**Hand-over after the visit to the histology lab group**

They stain microscope slides by hand and carry batches of twelve through a row of reagents. They want a slide staining jar with a hinged lid and a lift-out rack, and would take 50,000 sets a year. The complete set should cost us no more than €5 ex works.

- **Slides:** ISO 8037-1, in practice 75 to 76.2 mm long, 25 to 26 wide and 1 to 1.2 thick.
- **Reagent:** 80 ml a jar. With a full rack it must cover at least 45 mm of each slide and leave at least 15 mm dry at the label end.
- **Evaporation:** the reagent stays covered while slides soak, and also between batches with the rack out. A tight seal isn't needed.
- **Carrying:** no slide may fall out if the rack is knocked. Getting at the slides should take a push of 1 to 4 N. Racks catch on things, so a 15 N pull must not part one.
- **Draining:** a wet rack drains back into its own jar without being held.
- **Lid:** one finger works it without tipping the filled jar, and it stays up when left upright. The empty jar must stand on a level bench with its lid laid right back.
- **Row:** six jars side by side in a 450 mm hood bay, on a shelf 160 mm deep, in use with lids open. They stay together when the row is slid along, yet any one jar lifts straight out without disturbing its neighbours.
- **Storage:** a drawer 115 mm high inside, with the rack standing in the jar.
- **Environment:** alcohols, xylene and common water-based stains at room temperature, then detergent washing. Some labs will autoclave now and then at 121 °C.

# The design

**Keeping 80 ml high around the slides**

The liquid decides the shape. A straight box as wide and deep as the mouth I end up with, 57 x 55 mm inside, has a section of about 3,100 mm². In it, 80 ml and a full rack would wet less than 30 mm of each slide, and the brief wants 45. So the lower part becomes a narrow well, about 57 x 38 outside at the foot, with 1.7 mm walls and a section near 1,950 mm² inside. Below the surface, slides, basket and arms displace about 33 ml. The 113 ml then stand about 61 mm above the bench. The slides' feet are at 8.5 and their tops at 84.5, so 52 mm are wet and 23 dry.

A narrow well right up to the rim would do that too, but the basket is 33 mm deep over its lips and could hardly tilt in it. I therefore widen the mouth, by a short shoulder in front and a long slope behind. The wet rack leans there, feet on the slope and wall on the front rim, at roughly 49°.

Xylene settles the material. It attacks polystyrene and swells polypropylene. Glass resists everything here, but it breaks and cannot snap together. Acetal bears alcohol and xylene and is springy, so hinges and catches can be moulded in. With the €5 aim, that rules out metal pins, springs and gaskets. All five pieces are acetal.

**Two closures, one of them on the rack**

One tall lid over jar and rack would fit the drawer, but the rack would still need something to keep its slides in. I let that keeper also close the mouth during soaking. A loose keeper would have to be laid down wet, so mine swings. It is a plate of 60 x 57 with a fin handle and two arms, and the basket hangs on the arms' pins. The plate lies on a ledge inside the rim, with 0.5 mm of play a side. Two tabs in rim notches hold it to 0.3 sideways, so it always laps the mouth. The jar's own lid uses the same ledge once the rack is out.

The pivot sits 30.5 above the basket's feet. The cover's tab reaches 32 from the arms' midline, so on the bench it props the opened cover at about 88°. The plate passes 54 from the pivot and the slides' corners reach 51.4, which leaves about 2.5 mm. The price is a top-heavy basket: twelve slides of 1.2 thickness weigh 0.70 N and centre 11.5 above the pivot, or 8 N mm.

A pip on each arm, 17.5 above the pin, therefore sits 0.9 deep in a hollow of the side plate. An arm 20 x 2.5 in section gives 3 × 2,700 × 26 / 36.5³ = 4.3 N/mm as a plain cantilever. I estimate 3.3 once the plate gives too. With 30° flanks and friction of 0.2, the pips hold at least 0.9 × 3.3 × 0.88 × 2 × 17.5 = 91 N mm. At the handle, 62 mm from the pivot, that is 1.5 N, or 2 N with the stiffer figure.

The pins are 4.5 in diameter, and an arm must spread 3.0 mm to let go. A 15 N pull puts 7.5 N on each pin, 2.5 mm inside the arm's middle, and bends the arm out by about 0.4 mm. Shear in the pin is 7.5 / 15.9 = 0.5 MPa.

In the basket, twelve slots 1.5 wide stand at 3.3 pitch, 26.6 between their bottoms. They guide only the upper 26.5 mm of the basket; below, front and rear are open to the liquid. A slide leaning its worst puts its foot's edge 1.32 from the slot's middle at the tips of the bottom bar's teeth. These come to points that begin at 1.5, so the foot meets a flank and slides home.

**A lid that does not tip the jar**

The lid snaps onto pins on two ears behind the rim. A free hinge would let it fall from upright, while a stiff one would tip the jar. The tab of the upright lid is 152 mm above the bench. Four fins carry the feet, in front out to 27 from the middle; the well's own base ends at 19. If the rear feet ended at 27 too, a push of only about 0.2 N would tip the filled jar back, and so would 0.4 N down on the laid-back lid, whose tab lies 107 behind the middle.

So the rear feet reach back to 107, on two rails 8 high that a bar ties together. Jar and liquid, 146 g, act 103 mm in front of their edge, and the 14 g lid 60. To tip the jar back takes (146 × 103 + 14 × 60) / 152 = 104 g, or 1 N. A finger on the laid-back lid presses above the feet, and 1 N there bends the rails by 0.5 × 72³ / (3 × 2,700 × 51) = 0.5 mm. Forward, about 0.3 N on the upright lid still tips the jar.

The drag comes from a small land in each socket, which spreads its ear by 0.15. I estimate 43 N/mm at the ear, so 6.5 N. The drag is 2 × 6.5 × 0.2 × 1.25 = 3 N mm, or 0.05 N at the tab. The lid's weight turns it with at most 0.14 × 32 = 4.5 N mm, and upright, with its weight about 7.5 behind the pins, with 0.14 × 7.5 = 1 N mm, so it stays up while the ears keep a third of their force. Laid back at 190°, it rests on ribs inside the ears.

**Tying jars that must lift out singly**

A male dovetail on one side of the jar and a female on the other saves a piece, but it fails twice. The male would stand 5 mm beyond the rim, and with recesses open below, lifting a middle jar would lift its neighbour too. So both sides get the same tapered recess, and a loose link, 34 high, stands on the bench between two jars. Each jar is lowered over one end with 0.15 of play. The pitch is 64.4. The recess would break through the well's wall, so a pad inside keeps 1.5 mm behind it.

**Moulding and assembly**

At 50,000 sets every piece is injection moulded.

- **Jar:** the cavity draws off the base and the core leaves through the mouth, so the recesses open downward and the well tapers. Behind the rim the core's half also shapes the tops of the rear feet's rails, so the rear fins run out to the rim's edge.
- **Rack cover:** it parts along the handle and the middle of both arms. Pins and pips then lie on the parting and need no side cores. Its plate needs 0.5° of draft for this, and the jar's ledge rises to match.
- **Lid and basket:** they need side cores for sockets, pivot holes and hollows.
- **Link:** a plain two-part mould, with the taper as its draft.

Nothing is bought; the slides are the user's. The lid is pressed down between the ears, and grooves in its cheeks spread each ear 0.8 mm until the pins drop in. The cover, held at 90°, is pushed onto the basket; ramps in the side plates' edges spread the arms 3 mm. Even with rigid gussets the strain is 1.5 × 2.5 × 3 / 35² = 0.9 %, which acetal bears.

**Against the brief**

The model that follows has neither a lock for the rack cover's pins nor a material for every stain. It can't be released without the lock, nor before the lab group has answered on the stains.

- **Slides:** met. The slots take 26 x 1.2, and 76.2 mm slides clear the cover.
- **Reagent:** met with a full rack, 52 mm wet against 45 and 23 dry against 15. With a single slide the level drops about 9 mm, so part racks need topping up to reach the same height.
- **Evaporation:** met. Lid and cover lie on the ledge by weight alone; they slow evaporation and do not seal. The lid shuts only with the rack out.
- **Knocks and opening push:** 91 N mm against 8, and 1.5 to 2 N. Both rest on the arm's estimated stiffness and are to be tested.
- **15 N pull:** met by calculation for a pull along the arms. Missed for a snag that pulls one arm's end straight outward: at the pin an arm gives 3 × 2,700 × 26 / 54³ = 1.3 N/mm, so 3 mm takes only about 4 N. That is the price of a cover that snaps on. The pins must be locked in the basket's side plates, and how is still to be worked out: a lug on each pin's tip would have to pass the plate at assembly and catch behind it in use, where the end slide leaves only about 1 mm. Then a 15 N outward pull must be tested.
- **Draining unheld:** to be tested, above all with a nearly empty jar.
- **Lid by one finger, and staying up:** 0.05 N against 0.3 N forward and 1 N back, to be tested. The drag hangs on 0.15 mm of spread, which moulding tolerance and creep both alter, so the land's height has to be settled on aged samples. A careless push on the upright lid will still tip the jar, forward far more easily than back. If a working finger does so in the test, the front feet must reach further forward, for which the shelf leaves 160 − 139 = 21 mm. The rear feet reach back as far as the laid-back lid's tab, 107 mm from the middle, so that a finger may push the lid right back; this costs 5 g of acetal and a larger mould. From the side, 1.6 × 26 / 152 = 0.27 N on the upright lid will still tip a jar that stands alone, so the instructions must put such a jar in a spill tray.
- **Empty jar, lid laid back:** met on a level bench. The lid's 14 g act 69 mm behind the middle, 37 in front of the rear feet's edge.
- **Row:** met. Six jars take 5 × 64.4 + 64 = 386 of the 450 mm, and 139 of the 160 mm of depth with lids open.
- **Sliding and lifting out:** the taper frees a jar at once; to be tested. A row is slid, never carried.
- **Drawer:** met with the lid laid back, 101.5 mm to the top of the handle against 115.
- **Chemicals:** met for alcohol, xylene and most stains. Phenol, iodine, ferric chloride, bleach and strong acids attack acetal, and the instructions must say so. Iodine and ferric chloride occur in common stains, so there the need is missed. Question to the lab group: do you use them? If so, jar and rack need another material, probably a dearer one. Acetal bears neutral and mildly alkaline detergents; strongly alkaline ones call for the copolymer, so the grade is still to be fixed.
- **Autoclave:** to be tested, and my main doubt. Acetal bears about 90 °C for good, and at 121 °C the sprung ears may relax and the arms may warp. If they do, jar and rack cover need a plastic that bears both 121 °C and xylene, to be chosen before release.
- **Cost:** not costed. One material, no bought parts, snap assembly and a cover without side cores serve it. Whether the set keeps to €5 isn't shown until material, moulding, assembly and the moulds' share are added up.

design.py (build123d, millimetres) builds the pieces and their assembly, and ends with product, the parts list, where each made piece names the folder of its shop programs. Its other words: bodies: what moves as one, the first standing still; joins: how the copies of a body hold; joints: a tree, each at 0 in the pose drawn; after: joints that move first; holds_by: the pair that keeps a setting, or hand, or load; loose: taken away before the rest moves; lifted: off the floor for this move; stops: copies that meet at the end of a range; followers: pushed along until they touch; order: each copy with the way it comes from, and how far; show: about six seconds of the product at work; prop: only held or worked on; limbs: a latch, tab or flap that bends as part of its piece; yearly: how many are made in a year; spec: the ratings, loads, sizes and flows of such a product; turn: leaves its place by turning.

FILE: design.py
"""Slide staining jar for 80 ml, with a hinged lid, a rack for twelve slides and a link to the next jar: five acetal mouldings."""
from math import atan2, degrees, radians, tan

from build123d import *


# Each piece is drawn as it stands in use: z up, the hinge toward +y.
WALL, DRAFT, EDGE_R, SOFT_R = 1.7, 0.5, 0.6, 0.4  # wall and draft
SLOPE = tan(radians(DRAFT))

# Jar
RIM_W, RIM_D, RIM_R, RIM_WALL, RIM_LEAD, NOTCH_W = 64, 61, 4, 1.5, 18, 20.2
FOOT_H, WAIST_Z, SHOULDER_Z, RIM_Z, LEDGE_Z, JAR_H = 1, 59.5, 71, 85.5, 89, 90.5
BASE_Y, WAIST_Y, SHOULDER_Y, MOUTH_Y = 18.8, 20.3, 28.6, 29.3
WELL_W, SIDE_DRAFT, WELL_R, BASE_R = 61.4, 1.5, 2.7, 2
MOUTH_WALL, CORNER_R = 2, 2  # inside
FIN_X, FIN_T, FIN_FOOT_Y, FIN_TOP_Y, FOOT_L, FOOT_R = 25.3, 1.7, 27, 28.5, 7.3, 1
HEEL_Y, HEEL_H = 107, 8  # the rear feet reach back under the laid-back lid's tab
RECESS_X, RECESS_H, RECESS_FOOT_W, RECESS_TOP_W, RECESS_DEPTH = 26.9, 36.3, 18.5, 14.7, 3
STEP_W, STEP_H, RIB_FOOT_W, RIB_TOP_W, RECESS_ROOF = 25, 4, 5, 6.2, 30
DOVETAIL, PAD_T, PAD_LAP, PAD_FLANK, PAD_R = 30, 1.5, 0.5, 45, 1  # the recess's undercut and the wall behind it
EAR_T, EAR_Y, EAR_R, EAR_TIP_Z, EAR_ROOT_Y, EAR_ROOT_Z = 2.2, 44, 3, 76.8, 23, 70
STOP_W, STOP_Z, STOP_LEAN = 1.6, 74, 12

# Link, which stands hidden between two jars of a row
JAR_PITCH, LINK_H, LINK_PLAY, LINK_WALL, HOOK, TIP_R, LINK_LEAD = RIM_W + 0.4, 34, 0.15, 2, 2.2, 0.25, 0.2

# Hinge: the springy ears press their pins' ends on a small land in each socket, so the lid stands upright by itself
HINGE_Y, HINGE_Z, LID_OPEN = 38.5, 82, 190
PIN_D, PIN_PLAY, SOCKET_DEPTH, END_PLAY = 5, 0.3, 1.6, 0.1
LAND_D, PINCH = 2.5, 0.15  # the ears are drawn free, and each land spreads its ear by the pinch

# Outline of both lid and rack cover
PLATE_W, PLATE_D, PLATE_R = 60, 57, 2.5
TAB_W, TAB_Y, TAB_R = 19.6, 32, 1.5

# Lid
LID_T, LID_CROWN, LID_TAPER, LID_REAR = 2.9, 1.1, 0.6, 28.2
WEDGE_T, TERRACE_T, TERRACE_END, RISER = 3, 2.4, 33, 0.5
NECK_W, NECK_T, NECK_BACK, NECK_R, BACK_LEAN = 19.7, 2, 6, 3, 0.5
CHEEK_T, CHEEK_FRONT, CHEEK_DROP, CHEEK_R = 2.5, 6, 5.5, 7.5
GROOVE_W, GROOVE_MOUTH, GROOVE_END = 5.2, 1.5, 0.7

# Rack cover
COVER_T, COVER_TAPER, TAB_STEP = 2.6, 0.5, 0.6
HANDLE_L, HANDLE_H, HANDLE_T, HANDLE_R, BORDER, PANEL_DEPTH = 30, 9.9, 2.6, 4, 1.3, 0.4
ARM_X, ARM_T, ARM_W, ARM_L = 22.4, 2.5, 20, 54
GUSSET_L, GUSSET_H, GUSSET_T = 19, 1.6, 1.4
PIVOT_D, PIVOT_L, PIVOT_PLAY, PIVOT_SLANT = 4.5, 3.2, 0.3, 1.7
DETENT_R, DETENT_L, DETENT_W, DETENT_RAMP, PIP_H = 17.5, 8.5, 5.2, 30, 1.2

# Basket
BASKET_W, BASKET_D, BASKET_H, SIDE_T, WINDOW_H, PIVOT_Z = 44.4, 30.5, 60, 2, 33.5, 30.5
LIP, LIP_T, SIDE_R, FLUTE_R, ARCH_Y, ARCH_W, ARCH_H = 1.4, 1, 1, 0.5, 6.8, 10, 2.5
SLIDE_L, SLIDE_W, SLIDE_T = 76, 26, 1  # microscope slide, ISO 8037-1
SLOTS, PITCH, SLOT_W, SLOT_SPAN, GUIDE_SPAN = 12, 3.3, 1.5, 26.6, 21
LEAD_H, LEAD_X, LEAD_Y = 1.5, 0.5, 0.6
BAR_W, BAR_H, TOOTH_H, TOOTH_T, POINT_H, POINT_T = 2.6, 4, 10, 1.1, 1.2, 0.3
BOSS_D, BOSS_PLAY, RAMP_L, RAMP_DEPTH = 9, 0.2, 5, 1.3

NECK_Z = LEDGE_Z - HINGE_Z
SOCKET_X = NECK_W / 2 - SOCKET_DEPTH
UNDERCUT = tan(radians(DOVETAIL))
LINK_REACH = JAR_PITCH / 2 - RECESS_X - LINK_PLAY
BASKET_Z = LEDGE_Z - ARM_L - PIVOT_Z
FROM_BELOW = (Align.CENTER, Align.MIN)


def both_sides(shape):
    return [shape, shape.mirror(Plane.YZ)]


def pad():
    """The plain wall behind the right recess; its sloping flanks lead the rack in, drain and wipe clean."""
    foot, top, step = RECESS_FOOT_W / 2 + PAD_LAP, RECESS_TOP_W / 2 + PAD_LAP, STEP_W / 2 + PAD_LAP
    side = [(step, 0), (step, STEP_H + PAD_LAP), (foot, STEP_H + PAD_LAP + step - foot), (top, RECESS_H + PAD_T)]
    with BuildPart() as part:
        with BuildSketch(Plane((RECESS_X - PAD_T, 0, 0), x_dir=(0, 1, 0), z_dir=(1, 0, -SLOPE))):
            Polygon(*side, *((-y, z) for y, z in reversed(side)), align=None)
        extrude(amount=RECESS_DEPTH, taper=-PAD_FLANK)
        fillet(part.faces().sort_by(Axis.X)[0].edges().sort_by(Axis.Z)[1:], CORNER_R)
    return part.part


def well(wall=0):
    """The vessel's outside, or the room inside its wall: a shoulder in front, a long slope behind."""
    rear_y = WAIST_Y + (MOUTH_Y - WAIST_Y) * (SHOULDER_Z - WAIST_Z) / (RIM_Z - WAIST_Z)
    top_wall = MOUTH_WALL if wall else 0
    rows = [(FOOT_H + wall, BASE_Y, BASE_Y, wall), (WAIST_Z + wall / 4, WAIST_Y, WAIST_Y, wall),
            (SHOULDER_Z + wall / 4, SHOULDER_Y, rear_y, (wall + top_wall) / 2), (RIM_Z, MOUTH_Y, MOUTH_Y, top_wall)]
    if wall:
        rows.append((JAR_H, MOUTH_Y + 0.1, MOUTH_Y + 0.1, top_wall))
    with BuildPart() as body:
        for z, front, rear, inset in rows:
            width = WELL_W - 2 * (RIM_Z - z) * tan(radians(SIDE_DRAFT))
            with BuildSketch(Plane.XY.offset(z)), Locations((0, (rear - front) / 2)):
                RectangleRounded(width - 2 * inset, front + rear - 2 * inset, CORNER_R if wall else WELL_R)
        loft(ruled=True)
        if wall:
            add(both_sides(pad()), mode=Mode.SUBTRACT)
            fillet([e for e in body.edges(Select.NEW) if e.center().Z > FOOT_H + wall + 0.1], PAD_R)
        fillet(body.edges().group_by(Axis.Z)[0], EDGE_R if wall else BASE_R)
    return body.part


def under_seat():
    """All below the shallow V on which lid and rack cover sit, about its lowest line: the ledge follows the cover's draft."""
    with BuildPart() as part:
        with BuildSketch(Plane.YZ):
            Polygon((0, 0), (-JAR_H, JAR_H * SLOPE), (-JAR_H, -JAR_H), (JAR_H, -JAR_H), (JAR_H, JAR_H * SLOPE), align=None)
        extrude(amount=RIM_W, both=True)
    return part.part


def dovetail(z):
    """The x and the half width of the right recess's floor at this height."""
    return RECESS_X + z * SLOPE, (RECESS_FOOT_W + (RECESS_TOP_W - RECESS_FOOT_W) * z / RECESS_H) / 2


def recess():
    """The right dovetail recess for the link, with its sloping roof, its step and its middle rib."""
    floor, high = Plane((RECESS_X, 0, 0), x_dir=(0, 1, 0), z_dir=(1, 0, -SLOPE)), RECESS_H + RECESS_DEPTH
    with BuildPart() as part:
        for z in (0, high):
            x, half = dovetail(z)
            with BuildSketch(Plane.XY.offset(z)), Locations((x, 0)):
                Trapezoid(2 * half, RECESS_DEPTH, 90 - DOVETAIL, rotation=-90, align=FROM_BELOW)
        loft(ruled=True)
        split(bisect_by=Plane((dovetail(RECESS_H)[0], 0, RECESS_H)).rotated((0, -RECESS_ROOF, 0)), keep=Keep.BOTTOM)
        with BuildSketch(floor):
            Trapezoid(STEP_W, STEP_H, 88, align=FROM_BELOW)
        extrude(amount=RECESS_DEPTH)
        with BuildSketch(floor) as rib:
            Polygon((-RIB_FOOT_W / 2, STEP_H), (RIB_FOOT_W / 2, STEP_H), (RIB_TOP_W / 2, high), (-RIB_TOP_W / 2, high), align=None)
            fillet(rib.vertices().group_by(Axis.Y)[0], EDGE_R)
        extrude(amount=RECESS_DEPTH + 1, mode=Mode.SUBTRACT)
    return part.part


def fins():
    """The right pair of fins, which end in the feet; the rear foot stands at the end of a rail."""
    with BuildPart() as part:
        with BuildSketch(), Locations((FIN_X, 0)):
            Rectangle(FIN_T, 3 * HEEL_Y)
        extrude(amount=RIM_Z, taper=-DRAFT)
        # The rear fin runs out to the rim's edge, so that the mould's upper half can reach the rail's top
        with BuildSketch(Plane.YZ):
            Polygon((-FIN_FOOT_Y, 0), (HEEL_Y - HEEL_H * SLOPE, 0), (HEEL_Y, HEEL_H), (RIM_D / 2 + (RIM_Z - HEEL_H) * SLOPE, HEEL_H),
                    (RIM_D / 2, RIM_Z), (-FIN_TOP_Y, RIM_Z), align=None)
        extrude(amount=RIM_W, mode=Mode.INTERSECT)
        fillet(part.edges().filter_by(Axis.X).group_by(Axis.Z)[0], FOOT_R)
        fillet([e for e in part.edges() if e.length > WAIST_Z and e.center().Y < 0], SOFT_R)
        with Locations((0, (HEEL_Y - FIN_FOOT_Y) / 2, 0)):
            Box(RIM_W, HEEL_Y + FIN_FOOT_Y - 2 * FOOT_L, 2 * FOOT_H, mode=Mode.SUBTRACT)
    return part.part


def ear():
    """The right hinge ear with its pin."""
    with BuildPart() as part:
        with BuildSketch(Plane.XY.offset(HINGE_Z)), Locations((NOTCH_W / 2, 0)):
            Rectangle(EAR_T, 2 * EAR_Y + 1, align=(Align.MIN, Align.CENTER))
        extrude(amount=HINGE_Z - EAR_ROOT_Z + 1, both=True, taper=DRAFT)
        with BuildSketch(Plane.YZ) as side:
            Polygon((EAR_ROOT_Y, EAR_ROOT_Z), (EAR_Y - 0.1, EAR_TIP_Z), (EAR_Y, HINGE_Z), (EAR_Y - 0.1, JAR_H), (EAR_ROOT_Y, JAR_H), align=None)
            fillet(side.vertices().group_by(Axis.X)[1], EAR_R)
        extrude(amount=NOTCH_W, mode=Mode.INTERSECT)
        outer = [e for e in part.edges() if all(v.X > (NOTCH_W + EAR_T) / 2 for v in e.vertices())]
        fillet([e for e in outer if e.center().Y > EAR_ROOT_Y + 1 and abs(e.center().Z - HINGE_Z) > 1], EDGE_R)
        with BuildSketch(Plane.YZ.offset(SOCKET_X + END_PLAY)), Locations((HINGE_Y, HINGE_Z)):
            Circle(PIN_D / 2)
        extrude(amount=SOCKET_DEPTH + EAR_T / 2)
        chamfer(part.edges().group_by(Axis.X)[0], 0.15)
    return part.part


def lid_stop():
    """The rib inside the right ear on which the neck's rounded back rests when the lid is open."""
    centre = Vector(NECK_BACK - NECK_R, NECK_Z + NECK_T - NECK_R).rotate(Axis.Z, -LID_OPEN) + (HINGE_Y, HINGE_Z)
    touch, lean = centre - Vector(NECK_R, 0).rotate(Axis.Z, STOP_LEAN), tan(radians(STOP_LEAN))
    with BuildPart() as rib:
        with BuildSketch(Plane.YZ):
            Polygon((EAR_ROOT_Y, STOP_Z), (touch.X + (touch.Y - STOP_Z) * lean, STOP_Z),
                    (RIM_D / 2, touch.Y + (touch.X - RIM_D / 2) / lean), (RIM_D / 2, RIM_Z), (EAR_ROOT_Y, RIM_Z), align=None)
        extrude(amount=NOTCH_W)
        with BuildSketch(Plane.XY.offset(RIM_Z)), Locations((NOTCH_W / 2 - STOP_W, 0)):
            Rectangle(STOP_W + EAR_T / 2, 2 * EAR_Y, align=(Align.MIN, Align.CENTER))
        extrude(amount=STOP_Z - RIM_Z, taper=DRAFT, mode=Mode.INTERSECT)
    return rib.part


def make_jar():
    with BuildPart() as jar:
        with BuildSketch(Plane.XY.offset(RIM_Z)):
            RectangleRounded(RIM_W, RIM_D, RIM_R)
        extrude(amount=JAR_H - RIM_Z, taper=DRAFT)
        fillet(jar.edges().group_by(Axis.Z)[-1], EDGE_R)
        add([well(), *both_sides(fins()), *both_sides(ear()), *both_sides(lid_stop())])
        # A bar ties the rear feet together
        with BuildSketch(Plane.XY.offset(FOOT_H)), Locations((0, HEEL_Y - FOOT_L / 2)):
            Rectangle(2 * FIN_X, FIN_T)
        extrude(amount=HEEL_H - 2 * FOOT_H, taper=-DRAFT)
        add([well(WALL), *both_sides(recess())], mode=Mode.SUBTRACT)
        # Each recess's middle rib has soft edges
        ribs = jar.edges().filter_by_position(Axis.Y, -RIB_TOP_W / 2, RIB_TOP_W / 2).filter_by_position(Axis.Z, STEP_H - 0.1, RECESS_H - 1)
        fillet([e for e in ribs if all(abs(v.X) > RECESS_X + 1 for v in e.vertices())], SOFT_R)
        # The ledge for lid and rack cover, and the notches for their tabs, both with a lead-in
        with BuildPart(mode=Mode.SUBTRACT):
            with BuildSketch(Plane.XY.offset(LEDGE_Z)):
                RectangleRounded(RIM_W - 2 * RIM_WALL, RIM_D - 2 * RIM_WALL, RIM_R - RIM_WALL)
            extrude(amount=JAR_H - LEDGE_Z, taper=-RIM_LEAD)
            with BuildSketch(Plane.XY.offset(LEDGE_Z)):
                Rectangle(NOTCH_W, 2 * TAB_Y + 1)
            extrude(amount=JAR_H - LEDGE_Z, taper=-RIM_LEAD)
            add(Pos(0, 0, LEDGE_Z) * under_seat(), mode=Mode.SUBTRACT)
    return jar.part


def link_channel():
    """The right channel between the link's rails, which passes the recess's middle rib."""
    with BuildPart() as channel:
        for z in (0, LINK_H):
            x, half = dovetail(z)
            web = WALL / 2 + z * SLOPE
            with BuildSketch(Plane.XY.offset(z)), Locations((web, 0)):
                Rectangle(JAR_PITCH / 2 - x - web, 2 * (half - HOOK * UNDERCUT - LINK_WALL), align=(Align.MIN, Align.CENTER))
        loft(ruled=True)
        fillet(channel.edges().filter_by(lambda e: e.length > LINK_H - 1).sort_by(Axis.X)[:2], EDGE_R)
    return channel.part


def make_link():
    """Two rails, dovetailed at both ends, and a web on a foot; each jar is lowered over one end. Drawn about the middle of its underside."""
    with BuildPart() as link:
        for z in (0, LINK_H):
            x, half = dovetail(z)
            reach, tip = JAR_PITCH / 2 - x - LINK_PLAY, half - LINK_PLAY * (1 + UNDERCUT)
            with BuildSketch(Plane.XY.offset(z)) as section:
                Polygon((0, 0), (reach, 0), (reach, tip), (reach - HOOK, tip - HOOK * UNDERCUT), (0, tip - HOOK * UNDERCUT), align=None)
                fillet(section.vertices().sort_by(Axis.Y)[-1], TIP_R)
                mirror(about=Plane.YZ)
                mirror(about=Plane.XZ)
        loft(ruled=True)
        chamfer(link.edges().group_by(Axis.Z)[-1], LINK_LEAD)
        with BuildSketch():
            RectangleRounded(2 * LINK_REACH, STEP_W - 1, FOOT_R)
        extrude(amount=LINK_WALL, taper=DRAFT)
        add(both_sides(link_channel()), mode=Mode.SUBTRACT)
    return link.part


def slab(outline, thick, fall):
    """An outline with rounded top edges, thick at y = 0; its underside lies on the seat, and by the tab's tip its top has fallen so far."""
    with BuildPart() as part:
        extrude(outline, amount=thick + 1, dir=(0, 0, 1))
        with BuildSketch(Plane.YZ):
            Polygon((0, 0), (2 * TAB_Y, 2 * TAB_Y * SLOPE), (2 * TAB_Y, thick - 2 * fall), (0, thick), align=None)
        extrude(amount=PLATE_W, both=True, mode=Mode.INTERSECT)
        top = part.faces().filter_by(lambda face: face.normal_at().Z > 0.9)
        fillet([e for e in top.edges() if e.center().Y > 1], SOFT_R)
    return part.part


def half_plate(taper, y=PLATE_D / 2):
    """Half the outline that lies in the jar's rim; it is widest across its middle."""
    x = PLATE_W / 2
    with BuildSketch() as plate:
        Polygon((-x, 0), (x, 0), (x - taper, y), (taper - x, y), align=None)
        fillet(plate.vertices().group_by(Axis.Y)[-1], PLATE_R)
    return plate.sketch


def tab():
    with BuildSketch() as outline, Locations((0, TAB_Y)):
        RectangleRounded(TAB_W, TAB_W / 2, TAB_R, align=(Align.CENTER, Align.MAX))
    return outline.sketch


def make_lid():
    """Drawn shut, about its hinge."""
    top, root = NECK_Z + NECK_T, -CHEEK_FRONT - BACK_LEAN
    wedge, terrace = LID_REAR - HINGE_Y, TERRACE_END - HINGE_Y
    with BuildPart() as lid:
        # Crowned plate with a finger tab in front
        with Locations((0, -HINGE_Y, NECK_Z)):
            add(slab(half_plate(LID_TAPER, LID_REAR), LID_T, LID_CROWN))
            add([slab(front, LID_T, LID_CROWN).mirror(Plane.XZ) for front in (half_plate(LID_TAPER), tab())])
        # Neck, with two steps up to a wedge that runs out at the crown; under it two cheeks and a back wall
        with BuildPart():
            with BuildSketch(Plane.YZ) as neck:
                Polygon((-HINGE_Y, NECK_Z), (root, NECK_Z + (HINGE_Y + root) * SLOPE), (-CHEEK_FRONT, -CHEEK_DROP),
                        (NECK_BACK - BACK_LEAN, -CHEEK_DROP), (NECK_BACK + 0.1, top), (terrace, top),
                        (terrace - RISER, NECK_Z + TERRACE_T), (wedge, NECK_Z + TERRACE_T), (wedge - RISER, NECK_Z + WEDGE_T),
                        (-HINGE_Y, NECK_Z + LID_T), align=None)
                fillet(neck.vertices().sort_by(Axis.X)[-1], NECK_R)
                fillet(neck.vertices().sort_by_distance((root, NECK_Z))[0], EDGE_R)
                fillet(neck.vertices().group_by(Axis.Y)[0].sort_by(Axis.X)[0], CHEEK_R)
                fillet(neck.vertices().group_by(Axis.Y)[0].sort_by(Axis.X)[-1], EDGE_R)
            extrude(amount=NECK_W / 2, both=True)
            with BuildSketch(Plane.XY.offset(NECK_Z)):
                Rectangle(NECK_W, 3 * HINGE_Y)
            extrude(amount=2 * NECK_Z, both=True, taper=DRAFT, mode=Mode.INTERSECT)
            with BuildPart(mode=Mode.SUBTRACT) as hollow:
                with BuildSketch(Plane.XY.offset(NECK_Z + 1)), Locations((0, NECK_BACK - WALL)):
                    Rectangle(NECK_W - 2 * CHEEK_T, 3 * NECK_BACK, align=(Align.CENTER, Align.MAX))
                extrude(amount=-NECK_Z - 1 - CHEEK_DROP, taper=-DRAFT)
                add(Pos(0, -HINGE_Y, NECK_Z) * under_seat(), mode=Mode.INTERSECT)
                fillet([e for e in hollow.edges() if e.center().Z > -CHEEK_DROP + 1], EDGE_R)
        # In each cheek a ramped groove spreads the ear and leads its pin to the socket, in whose floor the land stands
        with BuildSketch(Plane.XZ):
            x = NECK_W / 2
            Polygon((x - GROOVE_MOUTH, -CHEEK_DROP), (x, -CHEEK_DROP), (x, 0), (x - GROOVE_END, 0), (x - GROOVE_END, -PIN_D / 2 - PIN_PLAY), align=None)
        groove = extrude(amount=GROOVE_W / 2, both=True, mode=Mode.PRIVATE)
        with BuildSketch(Plane.YZ.offset(SOCKET_X)):
            Circle((PIN_D + PIN_PLAY) / 2)
        socket = extrude(amount=CHEEK_T, mode=Mode.PRIVATE)
        add([*both_sides(groove), *both_sides(socket)], mode=Mode.SUBTRACT)
        with BuildSketch(Plane.YZ.offset(SOCKET_X)):
            Circle(LAND_D / 2)
        add(both_sides(extrude(amount=END_PLAY + PINCH, mode=Mode.PRIVATE)))
    return lid.part


def detent(height):
    """The oval pip on the right arm, which is also the hollow that takes it; about the pivot."""
    with BuildPart() as pip:
        with BuildSketch(Plane.YZ.offset(ARM_X + 0.1)), Locations((0, DETENT_R)):
            SlotOverall(DETENT_L, DETENT_W)
        extrude(amount=-height - 0.1, taper=90 - DETENT_RAMP)
    return pip.part


def arm():
    """The cover's right arm, with gussets, pivot pin and detent pip."""
    with BuildPart() as part:
        with BuildSketch(Plane.XZ), Locations((ARM_X, COVER_T / 2)):
            Rectangle(ARM_T, ARM_L + ARM_W, align=(Align.MIN, Align.MAX))
        extrude(amount=ARM_W / 2, both=True, taper=DRAFT)
        with BuildSketch(Plane.YZ):
            SlotCenterToCenter(2 * ARM_L, ARM_W, rotation=90)
        extrude(amount=PLATE_W, mode=Mode.INTERSECT)
        with BuildSketch(Plane.XZ):
            Polygon((ARM_X - GUSSET_H, COVER_T / 2), (ARM_X + 0.1, -GUSSET_L), (ARM_X + ARM_T - 0.1, -GUSSET_L),
                    (ARM_X + ARM_T + GUSSET_H, COVER_T / 2), align=None)
        extrude(amount=GUSSET_T / 2, both=True)
        with BuildSketch(Plane.YZ.offset(ARM_X - PIVOT_L)), Locations((0, -ARM_L)):
            Circle(PIVOT_D / 2)
        extrude(amount=PIVOT_L + ARM_T / 2)
        chamfer(part.edges().group_by(Axis.X)[0], 0.3)
        # The pin's tip slants on the side that leads at assembly; the basket hangs on its full length
        with Locations((ARM_X - PIVOT_L, 0, -ARM_L - PIVOT_D / 2)):
            Box(PIVOT_SLANT * 2 ** 0.5, PIVOT_D, PIVOT_SLANT * 2 ** 0.5, rotation=(0, 45, 0), mode=Mode.SUBTRACT)
        with Locations((0, 0, -ARM_L)):
            add(detent(PIP_H))
    return part.part


def make_rack_cover():
    """Drawn about the middle of the plate's underside."""
    with BuildPart() as cover:
        # The plate thins from its middle toward both tabs, which lie a step lower
        draw = TAB_Y * SLOPE
        add([slab(half_plate(COVER_TAPER), COVER_T, draw), slab(tab(), COVER_T - TAB_STEP, draw)])
        mirror(about=Plane.XZ)
        # Fin handle, with a sunk panel in each face
        with BuildSketch(Plane.XZ) as handle:
            with Locations((0, COVER_T / 2)):
                Rectangle(HANDLE_L, HANDLE_H + COVER_T / 2, align=FROM_BELOW)
            fillet(handle.vertices().group_by(Axis.Y)[-1], HANDLE_R)
        extrude(amount=HANDLE_T / 2, both=True)
        for way in (1, -1):
            with BuildSketch(Plane.XZ.offset(way * HANDLE_T / 2)) as panel:
                with Locations((0, COVER_T)):
                    Rectangle(HANDLE_L - 2 * BORDER, HANDLE_H - BORDER, align=FROM_BELOW)
                fillet(panel.vertices().group_by(Axis.Y)[-1], HANDLE_R - BORDER)
            extrude(amount=-way * PANEL_DEPTH, mode=Mode.SUBTRACT)
        add(both_sides(arm()))
        roots = cover.edges().filter_by_position(Axis.Z, 0, 0.1).filter_by_position(Axis.Y, -ARM_W / 3, ARM_W / 3)
        fillet([e for e in roots if ARM_W / 3 < e.length < ARM_W / 2], SOFT_R)
    return cover.part


def bar_wedge():
    """The room between the basket's side plates that narrows from the guides down to the bottom bar."""
    with BuildPart() as wedge:
        with BuildSketch(Plane.YZ):
            Polygon((-BAR_W / 2, BAR_H), (BAR_W / 2, BAR_H), (GUIDE_SPAN / 2, WINDOW_H), (-GUIDE_SPAN / 2, WINDOW_H), align=None)
        extrude(amount=(BASKET_W - SIDE_T) / 2, both=True)
    return wedge.part


def make_basket():
    """Drawn about the middle of its feet."""
    inner_w, flare = BASKET_W - 2 * SIDE_T, (BASKET_H - WINDOW_H) * SLOPE
    with BuildPart() as basket:
        # From the side: a lip along each slotted wall, and three feet
        with BuildSketch(Plane.YZ):
            y, neck = BASKET_D / 2, BASKET_H - 2 * LIP_T
            Polygon((0, 0), (y - neck * SLOPE, 0), (y, neck), (y + LIP, BASKET_H - LIP_T), (y + LIP, BASKET_H), (0, BASKET_H), align=None)
            with Locations((ARCH_Y, 0)):
                Trapezoid(ARCH_W, ARCH_H, 55, align=FROM_BELOW, mode=Mode.SUBTRACT)
            mirror(about=Plane.YZ)
        extrude(amount=BASKET_W, both=True)
        with BuildSketch(Plane.XY.offset(BASKET_H)):
            Rectangle(BASKET_W, 2 * BASKET_D)
        extrude(amount=-BASKET_H, taper=DRAFT, mode=Mode.INTERSECT)
        # Round corners, over which the arms' pips climb back onto the side plates
        fillet([e for e in basket.edges() if e.length > neck - 1], SIDE_R)
        with BuildSketch(Plane.XY.offset(BASKET_H)):
            Rectangle(inner_w, GUIDE_SPAN + 2 * flare)
        extrude(amount=BAR_H - BASKET_H, taper=DRAFT, mode=Mode.SUBTRACT)
        # The lower part is open in front, behind and below; the core leaves a shallow pad inside each side plate
        with BuildPart(mode=Mode.SUBTRACT):
            with BuildSketch(Plane.XY.offset(WINDOW_H)):
                Rectangle(inner_w - 2 * flare, BASKET_D)
            extrude(amount=-WINDOW_H, taper=-DRAFT)
            add(bar_wedge(), mode=Mode.SUBTRACT)
        # Slots with flared mouths, and outside a flute behind each guide
        with BuildPart(mode=Mode.PRIVATE) as slot:
            for z, dx, dy in ((WINDOW_H, 0, 0), (BASKET_H - LEAD_H, flare, flare), (BASKET_H, flare + LEAD_X, flare + LEAD_Y)):
                with BuildSketch(Plane.XY.offset(z)):
                    Rectangle(SLOT_W + 2 * dx, SLOT_SPAN + 2 * dy)
            loft(ruled=True)
        with GridLocations(PITCH, 0, SLOTS, 1):
            add(slot.part, mode=Mode.SUBTRACT)
        with BuildSketch(Plane.XY.offset(WINDOW_H)), GridLocations(PITCH, BASKET_D, SLOTS - 1, 2):
            Circle(FLUTE_R + flare)
        extrude(amount=neck - WINDOW_H, taper=DRAFT, mode=Mode.SUBTRACT)
        # Bottom bar, whose pointed teeth catch a leaning slide's foot and keep the slides apart
        with BuildSketch(Plane.XY.offset(BAR_H)):
            Rectangle(BASKET_W - SIDE_T, BAR_W)
        extrude(amount=-BAR_H, taper=3)
        with BuildPart(mode=Mode.PRIVATE) as tooth:
            for z, thick in ((0, PITCH - SLOT_W), (TOOTH_H - POINT_H, TOOTH_T), (TOOTH_H, POINT_T)):
                with BuildSketch(Plane.XY.offset(BAR_H + z)):
                    Rectangle(thick, BAR_W - (PITCH - SLOT_W - thick))
            loft(ruled=True)
        with GridLocations(PITCH, 0, SLOTS + 1, 1):
            add(tooth.part)
        # On each side a boss that centres the basket between the arms, and in both edges a ramp that spreads the arm and leads its pin on
        face = BASKET_W / 2 - (BASKET_H - PIVOT_Z) * SLOPE
        with BuildSketch(Plane.YZ.offset(ARM_X - BOSS_PLAY)), Locations((0, PIVOT_Z)):
            Circle(BOSS_D / 2)
        add(both_sides(extrude(amount=-SIDE_T / 2, taper=-60, mode=Mode.PRIVATE)))
        with BuildSketch(Plane.XY.offset(PIVOT_Z)):
            y = BASKET_D / 2
            Polygon((face + 0.1, y - RAMP_L), (face + 0.1, y), (face - RAMP_DEPTH - 0.1, y), align=None)
            mirror(about=Plane.XZ)
            mirror(about=Plane.YZ)
        extrude(amount=PIVOT_D / 2 + PIVOT_PLAY, both=True, mode=Mode.SUBTRACT)
        # Pivot holes and detent hollows; with the cover swung aside its pips stand clear of the side plates
        with Locations((0, 0, PIVOT_Z)):
            Cylinder((PIVOT_D + PIVOT_PLAY) / 2, 2 * ARM_X, rotation=(0, 90, 0), mode=Mode.SUBTRACT)
            add(both_sides(detent(PIP_H + 0.1)), mode=Mode.SUBTRACT)
    return basket.part


def make_slide():
    with BuildPart() as slide:
        Box(SLIDE_T, SLIDE_W, SLIDE_L, align=(Align.CENTER, Align.CENTER, Align.MIN))
    return slide.part


TILT = degrees(atan2(TAB_Y - FIN_FOOT_Y, LEDGE_Z - FOOT_R))
LYING = Rot(90 - TILT, 0, 0) * Pos(0, FIN_FOOT_Y, -FOOT_R)
LID_PLACE = LYING * Location((0, HINGE_Y, HINGE_Z), (-LID_OPEN, 0, 0))
OUT, REAR = LYING.z_axis.direction, LYING.y_axis.direction
RACK_OUT, SLIDE_OUT, LINK_OUT, COVER_OPEN = 160, 100, 40, 90


def spot(x, y, z, place=LYING):
    return (place * Pos(x, y, z)).position


if __name__ == "__main__":
    slide = make_slide()
    assembly = Compound(children=[
        LYING * make_jar(),  # Jar-1
        LID_PLACE * make_lid(),  # Lid-1
        LYING * Pos(JAR_PITCH / 2, 0, 0) * make_link(),  # Link-1
        LYING * Pos(0, 0, LEDGE_Z) * make_rack_cover(),  # Rack cover-1
        LYING * Pos(0, 0, BASKET_Z) * make_basket(),  # Basket-1
        *[LYING * Pos(0, 0, BASKET_Z + BAR_H) * place * slide for place in GridLocations(PITCH, 0, SLOTS, 1)],  # Slide
    ])

SLIDES = [f"Slide-{n + 1}" for n in range(SLOTS)]
ARMS = {"right arm": 1, "left arm": -1}
TAB = spot(0, -HINGE_Y - TAB_Y + 1, NECK_Z + LID_T / 2, LID_PLACE)
HANDLE = spot(0, 0, LEDGE_Z + COVER_T + HANDLE_H / 2)
LABEL = spot((SLOTS - 1) * PITCH / 2, 0, BASKET_Z + BAR_H + SLIDE_L - 6)
PIVOT = spot(0, 0, LEDGE_Z - ARM_L)
LINK_FOOT = spot(JAR_PITCH / 2, 0, LINK_WALL / 2)
DETENTS = [[name, "Basket-1"] for name in ARMS]
HINGE = ["Jar-1", "Lid-1"]

# Newtons at the hand, with the jar standing as in use. At its pin an ear gives 43 N/mm, at its pip an arm 3.3 N/mm; friction is 0.2.
# The hinge drags with 3 N mm: the upright lid stays, and moves at 0.05 N where the filled jar would tip at 0.3 forward and 1 back.
LID_SHUT = [[0, 0.1], [115, 0.04], [155, 0], [LID_OPEN, -0.02]]
LID_BACK = [[LID_OPEN, 0.1], [115, 0.04], [70, 0], [0, -0.02]]
COVER_ASIDE = [[0, 0], [5, 2], [6, 0.35], [61, 0.25], [63, -0.3], [72, -0.15], [COVER_OPEN, -0.15]]
COVER_BACK = [[COVER_OPEN, 0.15], [72, 0.15], [63, 0.9], [61, 0.5], [6, 0.4], [5, -0.5], [0, 0]]
LINK_N, SLIDE_N, RACK_N, ALL_N = 0.03, 0.05, 0.97, 1.7

product = {
    "name": "Slide staining jar with hinged lid and 12-slide rack",
    "yearly": 50000,
    "pieces": {
        "Jar": {"folder": "jar", "material": "acetal (POM)", "finish": "#f2bfc0 plastic"},
        "Lid": {"folder": "lid", "material": "acetal (POM)", "finish": "#f2bfc0 plastic"},
        "Link": {"folder": "link", "material": "acetal (POM)", "finish": "#f2bfc0 plastic"},
        "Rack cover": {"folder": "rack_cover", "material": "acetal (POM)", "finish": "#3e3c40 plastic"},
        "Basket": {"folder": "basket", "material": "acetal (POM)", "finish": "#3e3c40 plastic"},
        "Slide": {"bought": "microscope slide 76 x 26 x 1", "material": "soda-lime glass", "finish": "clear", "grams": 4.9, "prop": True},
    },
    "bodies": {"jar": ["Jar-1"], "lid": ["Lid-1"], "link": ["Link-1"],
               "cover": ["Rack cover-1"], "basket": ["Basket-1", *SLIDES[:-1]], "slide": SLIDES[-1:]},
    "joins": [["Lid-1", "Jar-1", "snap"]],
    "joints": [
        # 0 is laid back. The lid has no latch or seal, and shuts only when the loose rack has been taken out
        {"name": "lid", "type": "hinge", "on": "jar", "moves": "lid", "at": spot(0, HINGE_Y, HINGE_Z), "axis": [1, 0, 0],
         "range": [0, LID_OPEN], "holds_by": HINGE},
        # The link stands on the bench, and either jar lifts off it; a jar that stands alone is used without it
        {"name": "link", "type": "slide", "on": "jar", "moves": "link", "at": LINK_FOOT, "axis": -OUT,
         "range": [0, LINK_OUT], "loose": True},
        # The rack is free, and also leans in the mouth at about 49 degrees to drain; only its straight lift is a joint
        {"name": "rack", "type": "slide", "on": "jar", "moves": "basket", "at": spot(0, 0, LEDGE_Z), "axis": OUT,
         "range": [0, RACK_OUT], "loose": True},
        # The cover turns all round and clicks upright; on the bench its tab props it near 90. Only the rack is lifted for this
        {"name": "cover", "type": "hinge", "on": "basket", "moves": "cover", "at": PIVOT, "axis": [-1, 0, 0],
         "after": {"rack": RACK_OUT}, "lifted": True, "holds_by": DETENTS[0]},
        {"name": "slide", "type": "slide", "on": "basket", "moves": "slide", "at": LABEL, "axis": OUT,
         "range": [0, SLIDE_OUT], "after": {"rack": RACK_OUT, "cover": COVER_OPEN}, "loose": True},
    ],
    "stops": [{"joint": "lid", "at": 0, "between": ["Lid-1", "Jar-1"]},
              {"joint": "lid", "at": LID_OPEN, "between": ["Lid-1", "Jar-1"]},
              {"joint": "rack", "at": 0, "between": ["Rack cover-1", "Jar-1"]}],
    # The arms spring outward at assembly, and as their pips leave the hollows; the plate gives too, so each turns about its gusset's middle
    "limbs": [{"name": name, "of": "Rack cover-1", "range": [0, 4], "axis": -way * REAR,
               "box": [[(way - 1) * PLATE_W / 4, -ARM_W, -ARM_L - ARM_W], [(way + 1) * PLATE_W / 4, ARM_W, -GUSSET_L - 0.5]],
               "at": spot(way * ARM_X, 0, LEDGE_Z - GUSSET_L / 2)} for name, way in ARMS.items()],
    "followers": [{"joint": pair[0], "between": pair, "toward": -1} for pair in DETENTS],
    "order": [
        {"put": ["Jar-1"]},
        {"put": ["Lid-1"], "from": OUT, "travel": 30, "turn": {"at": spot(0, HINGE_Y, HINGE_Z), "axis": [1, 0, 0], "angle": LID_OPEN}},
        {"put": ["Link-1"], "from": -OUT, "travel": LINK_OUT},
        # The cover snaps on from behind, swung aside, and is turned upright over the slides; the user loads these later
        {"group": "rack", "steps": [{"put": ["Basket-1"]},
                                    {"put": SLIDES, "from": OUT, "travel": BASKET_H},
                                    {"put": ["Rack cover-1"], "from": REAR, "travel": BASKET_D,
                                     "turn": {"at": PIVOT, "axis": [-1, 0, 0], "angle": COVER_OPEN}}]},
        {"put": ["@rack"], "from": OUT, "travel": JAR_H},
    ],
    "show": [{"move": {"rack": RACK_OUT}, "seconds": 1.2}, {"move": {"cover": COVER_OPEN, "lid": LID_OPEN}, "seconds": 1.2},
             {"move": {"slide": 60}, "seconds": 0.7}, {"move": {"slide": 0}, "seconds": 0.7},
             {"move": {"cover": 0, "lid": 0}, "seconds": 1.2}, {"move": {"rack": 0}, "seconds": 1.2}],
    "spec": {
        "size": [(RIM_W + JAR_PITCH) / 2 + LINK_REACH, None, None],  # the jar's 64, and what the link stands out
        "grams": 122,
        "mates": [["Basket-1", "slide slot"], ["Slide-1", "slide"]],
        "wetted": ["Jar-1", "Basket-1", "Rack cover-1"],
        "meets": ["water", "ethanol", "xylene", "autoclave"],
        "range_c": [-170, 121],
        "acts": [
            {"act": "fit link", "joint": "link", "from": LINK_H, "to": 0, "grip": "Link-1", "at": LINK_FOOT, "hold": "Jar-1",
             "by": [["Link-1", "Jar-1"]], "curve": [[LINK_H, LINK_N], [0, LINK_N]], "source": "worked"},
            {"act": "open lid", "joint": "lid", "from": LID_OPEN, "to": 0, "grip": "Lid-1", "at": TAB, "hold": "Jar-1",
             "by": [HINGE], "curve": LID_BACK, "source": "worked"},
            {"act": "swing cover aside", "joint": "cover", "from": 0, "to": COVER_OPEN, "grip": "Rack cover-1", "at": HANDLE, "hold": "Basket-1",
             "by": [*ARMS, *DETENTS], "curve": COVER_ASIDE, "source": "worked"},
            {"act": "load slide", "joint": "slide", "from": BASKET_H, "to": 0, "grip": SLIDES[-1], "at": LABEL, "hold": "Basket-1",
             "by": [[SLIDES[-1], "Basket-1"]], "curve": [[BASKET_H, -SLIDE_N], [0, -SLIDE_N]], "source": "worked"},
            {"act": "swing cover back", "joint": "cover", "from": COVER_OPEN, "to": 0, "grip": "Rack cover-1", "at": HANDLE, "hold": "Basket-1",
             "by": [*ARMS, *DETENTS], "curve": COVER_BACK, "source": "worked"},
            {"act": "dip rack", "joint": "rack", "from": JAR_H, "to": 0, "grip": "Rack cover-1", "at": HANDLE, "hold": "Jar-1",
             "by": [], "curve": [[JAR_H, -RACK_N], [0, -RACK_N]], "source": "worked"},
            {"act": "lift rack", "joint": "rack", "from": 0, "to": JAR_H, "grip": "Rack cover-1", "at": HANDLE, "hold": "Jar-1",
             "by": [], "curve": [[0, RACK_N], [JAR_H, RACK_N]], "source": "worked"},
            {"act": "thin pick", "joint": "slide", "from": 0, "to": BASKET_H, "grip": SLIDES[-1], "at": LABEL, "hold": "Basket-1",
             "by": [[SLIDES[-1], "Basket-1"]], "curve": [[0, SLIDE_N], [BASKET_H, SLIDE_N]], "source": "worked"},
            {"act": "shut lid", "joint": "lid", "from": 0, "to": LID_OPEN, "grip": "Lid-1", "at": TAB, "hold": "Jar-1",
             "by": [HINGE], "curve": LID_SHUT, "source": "worked"},
            {"act": "lift", "mate": "bench", "grip": "Jar-1", "at": spot(0, 0, WAIST_Z), "curve": [[0, ALL_N], [LINK_OUT, ALL_N]], "source": "worked"},
        ],
    },
}
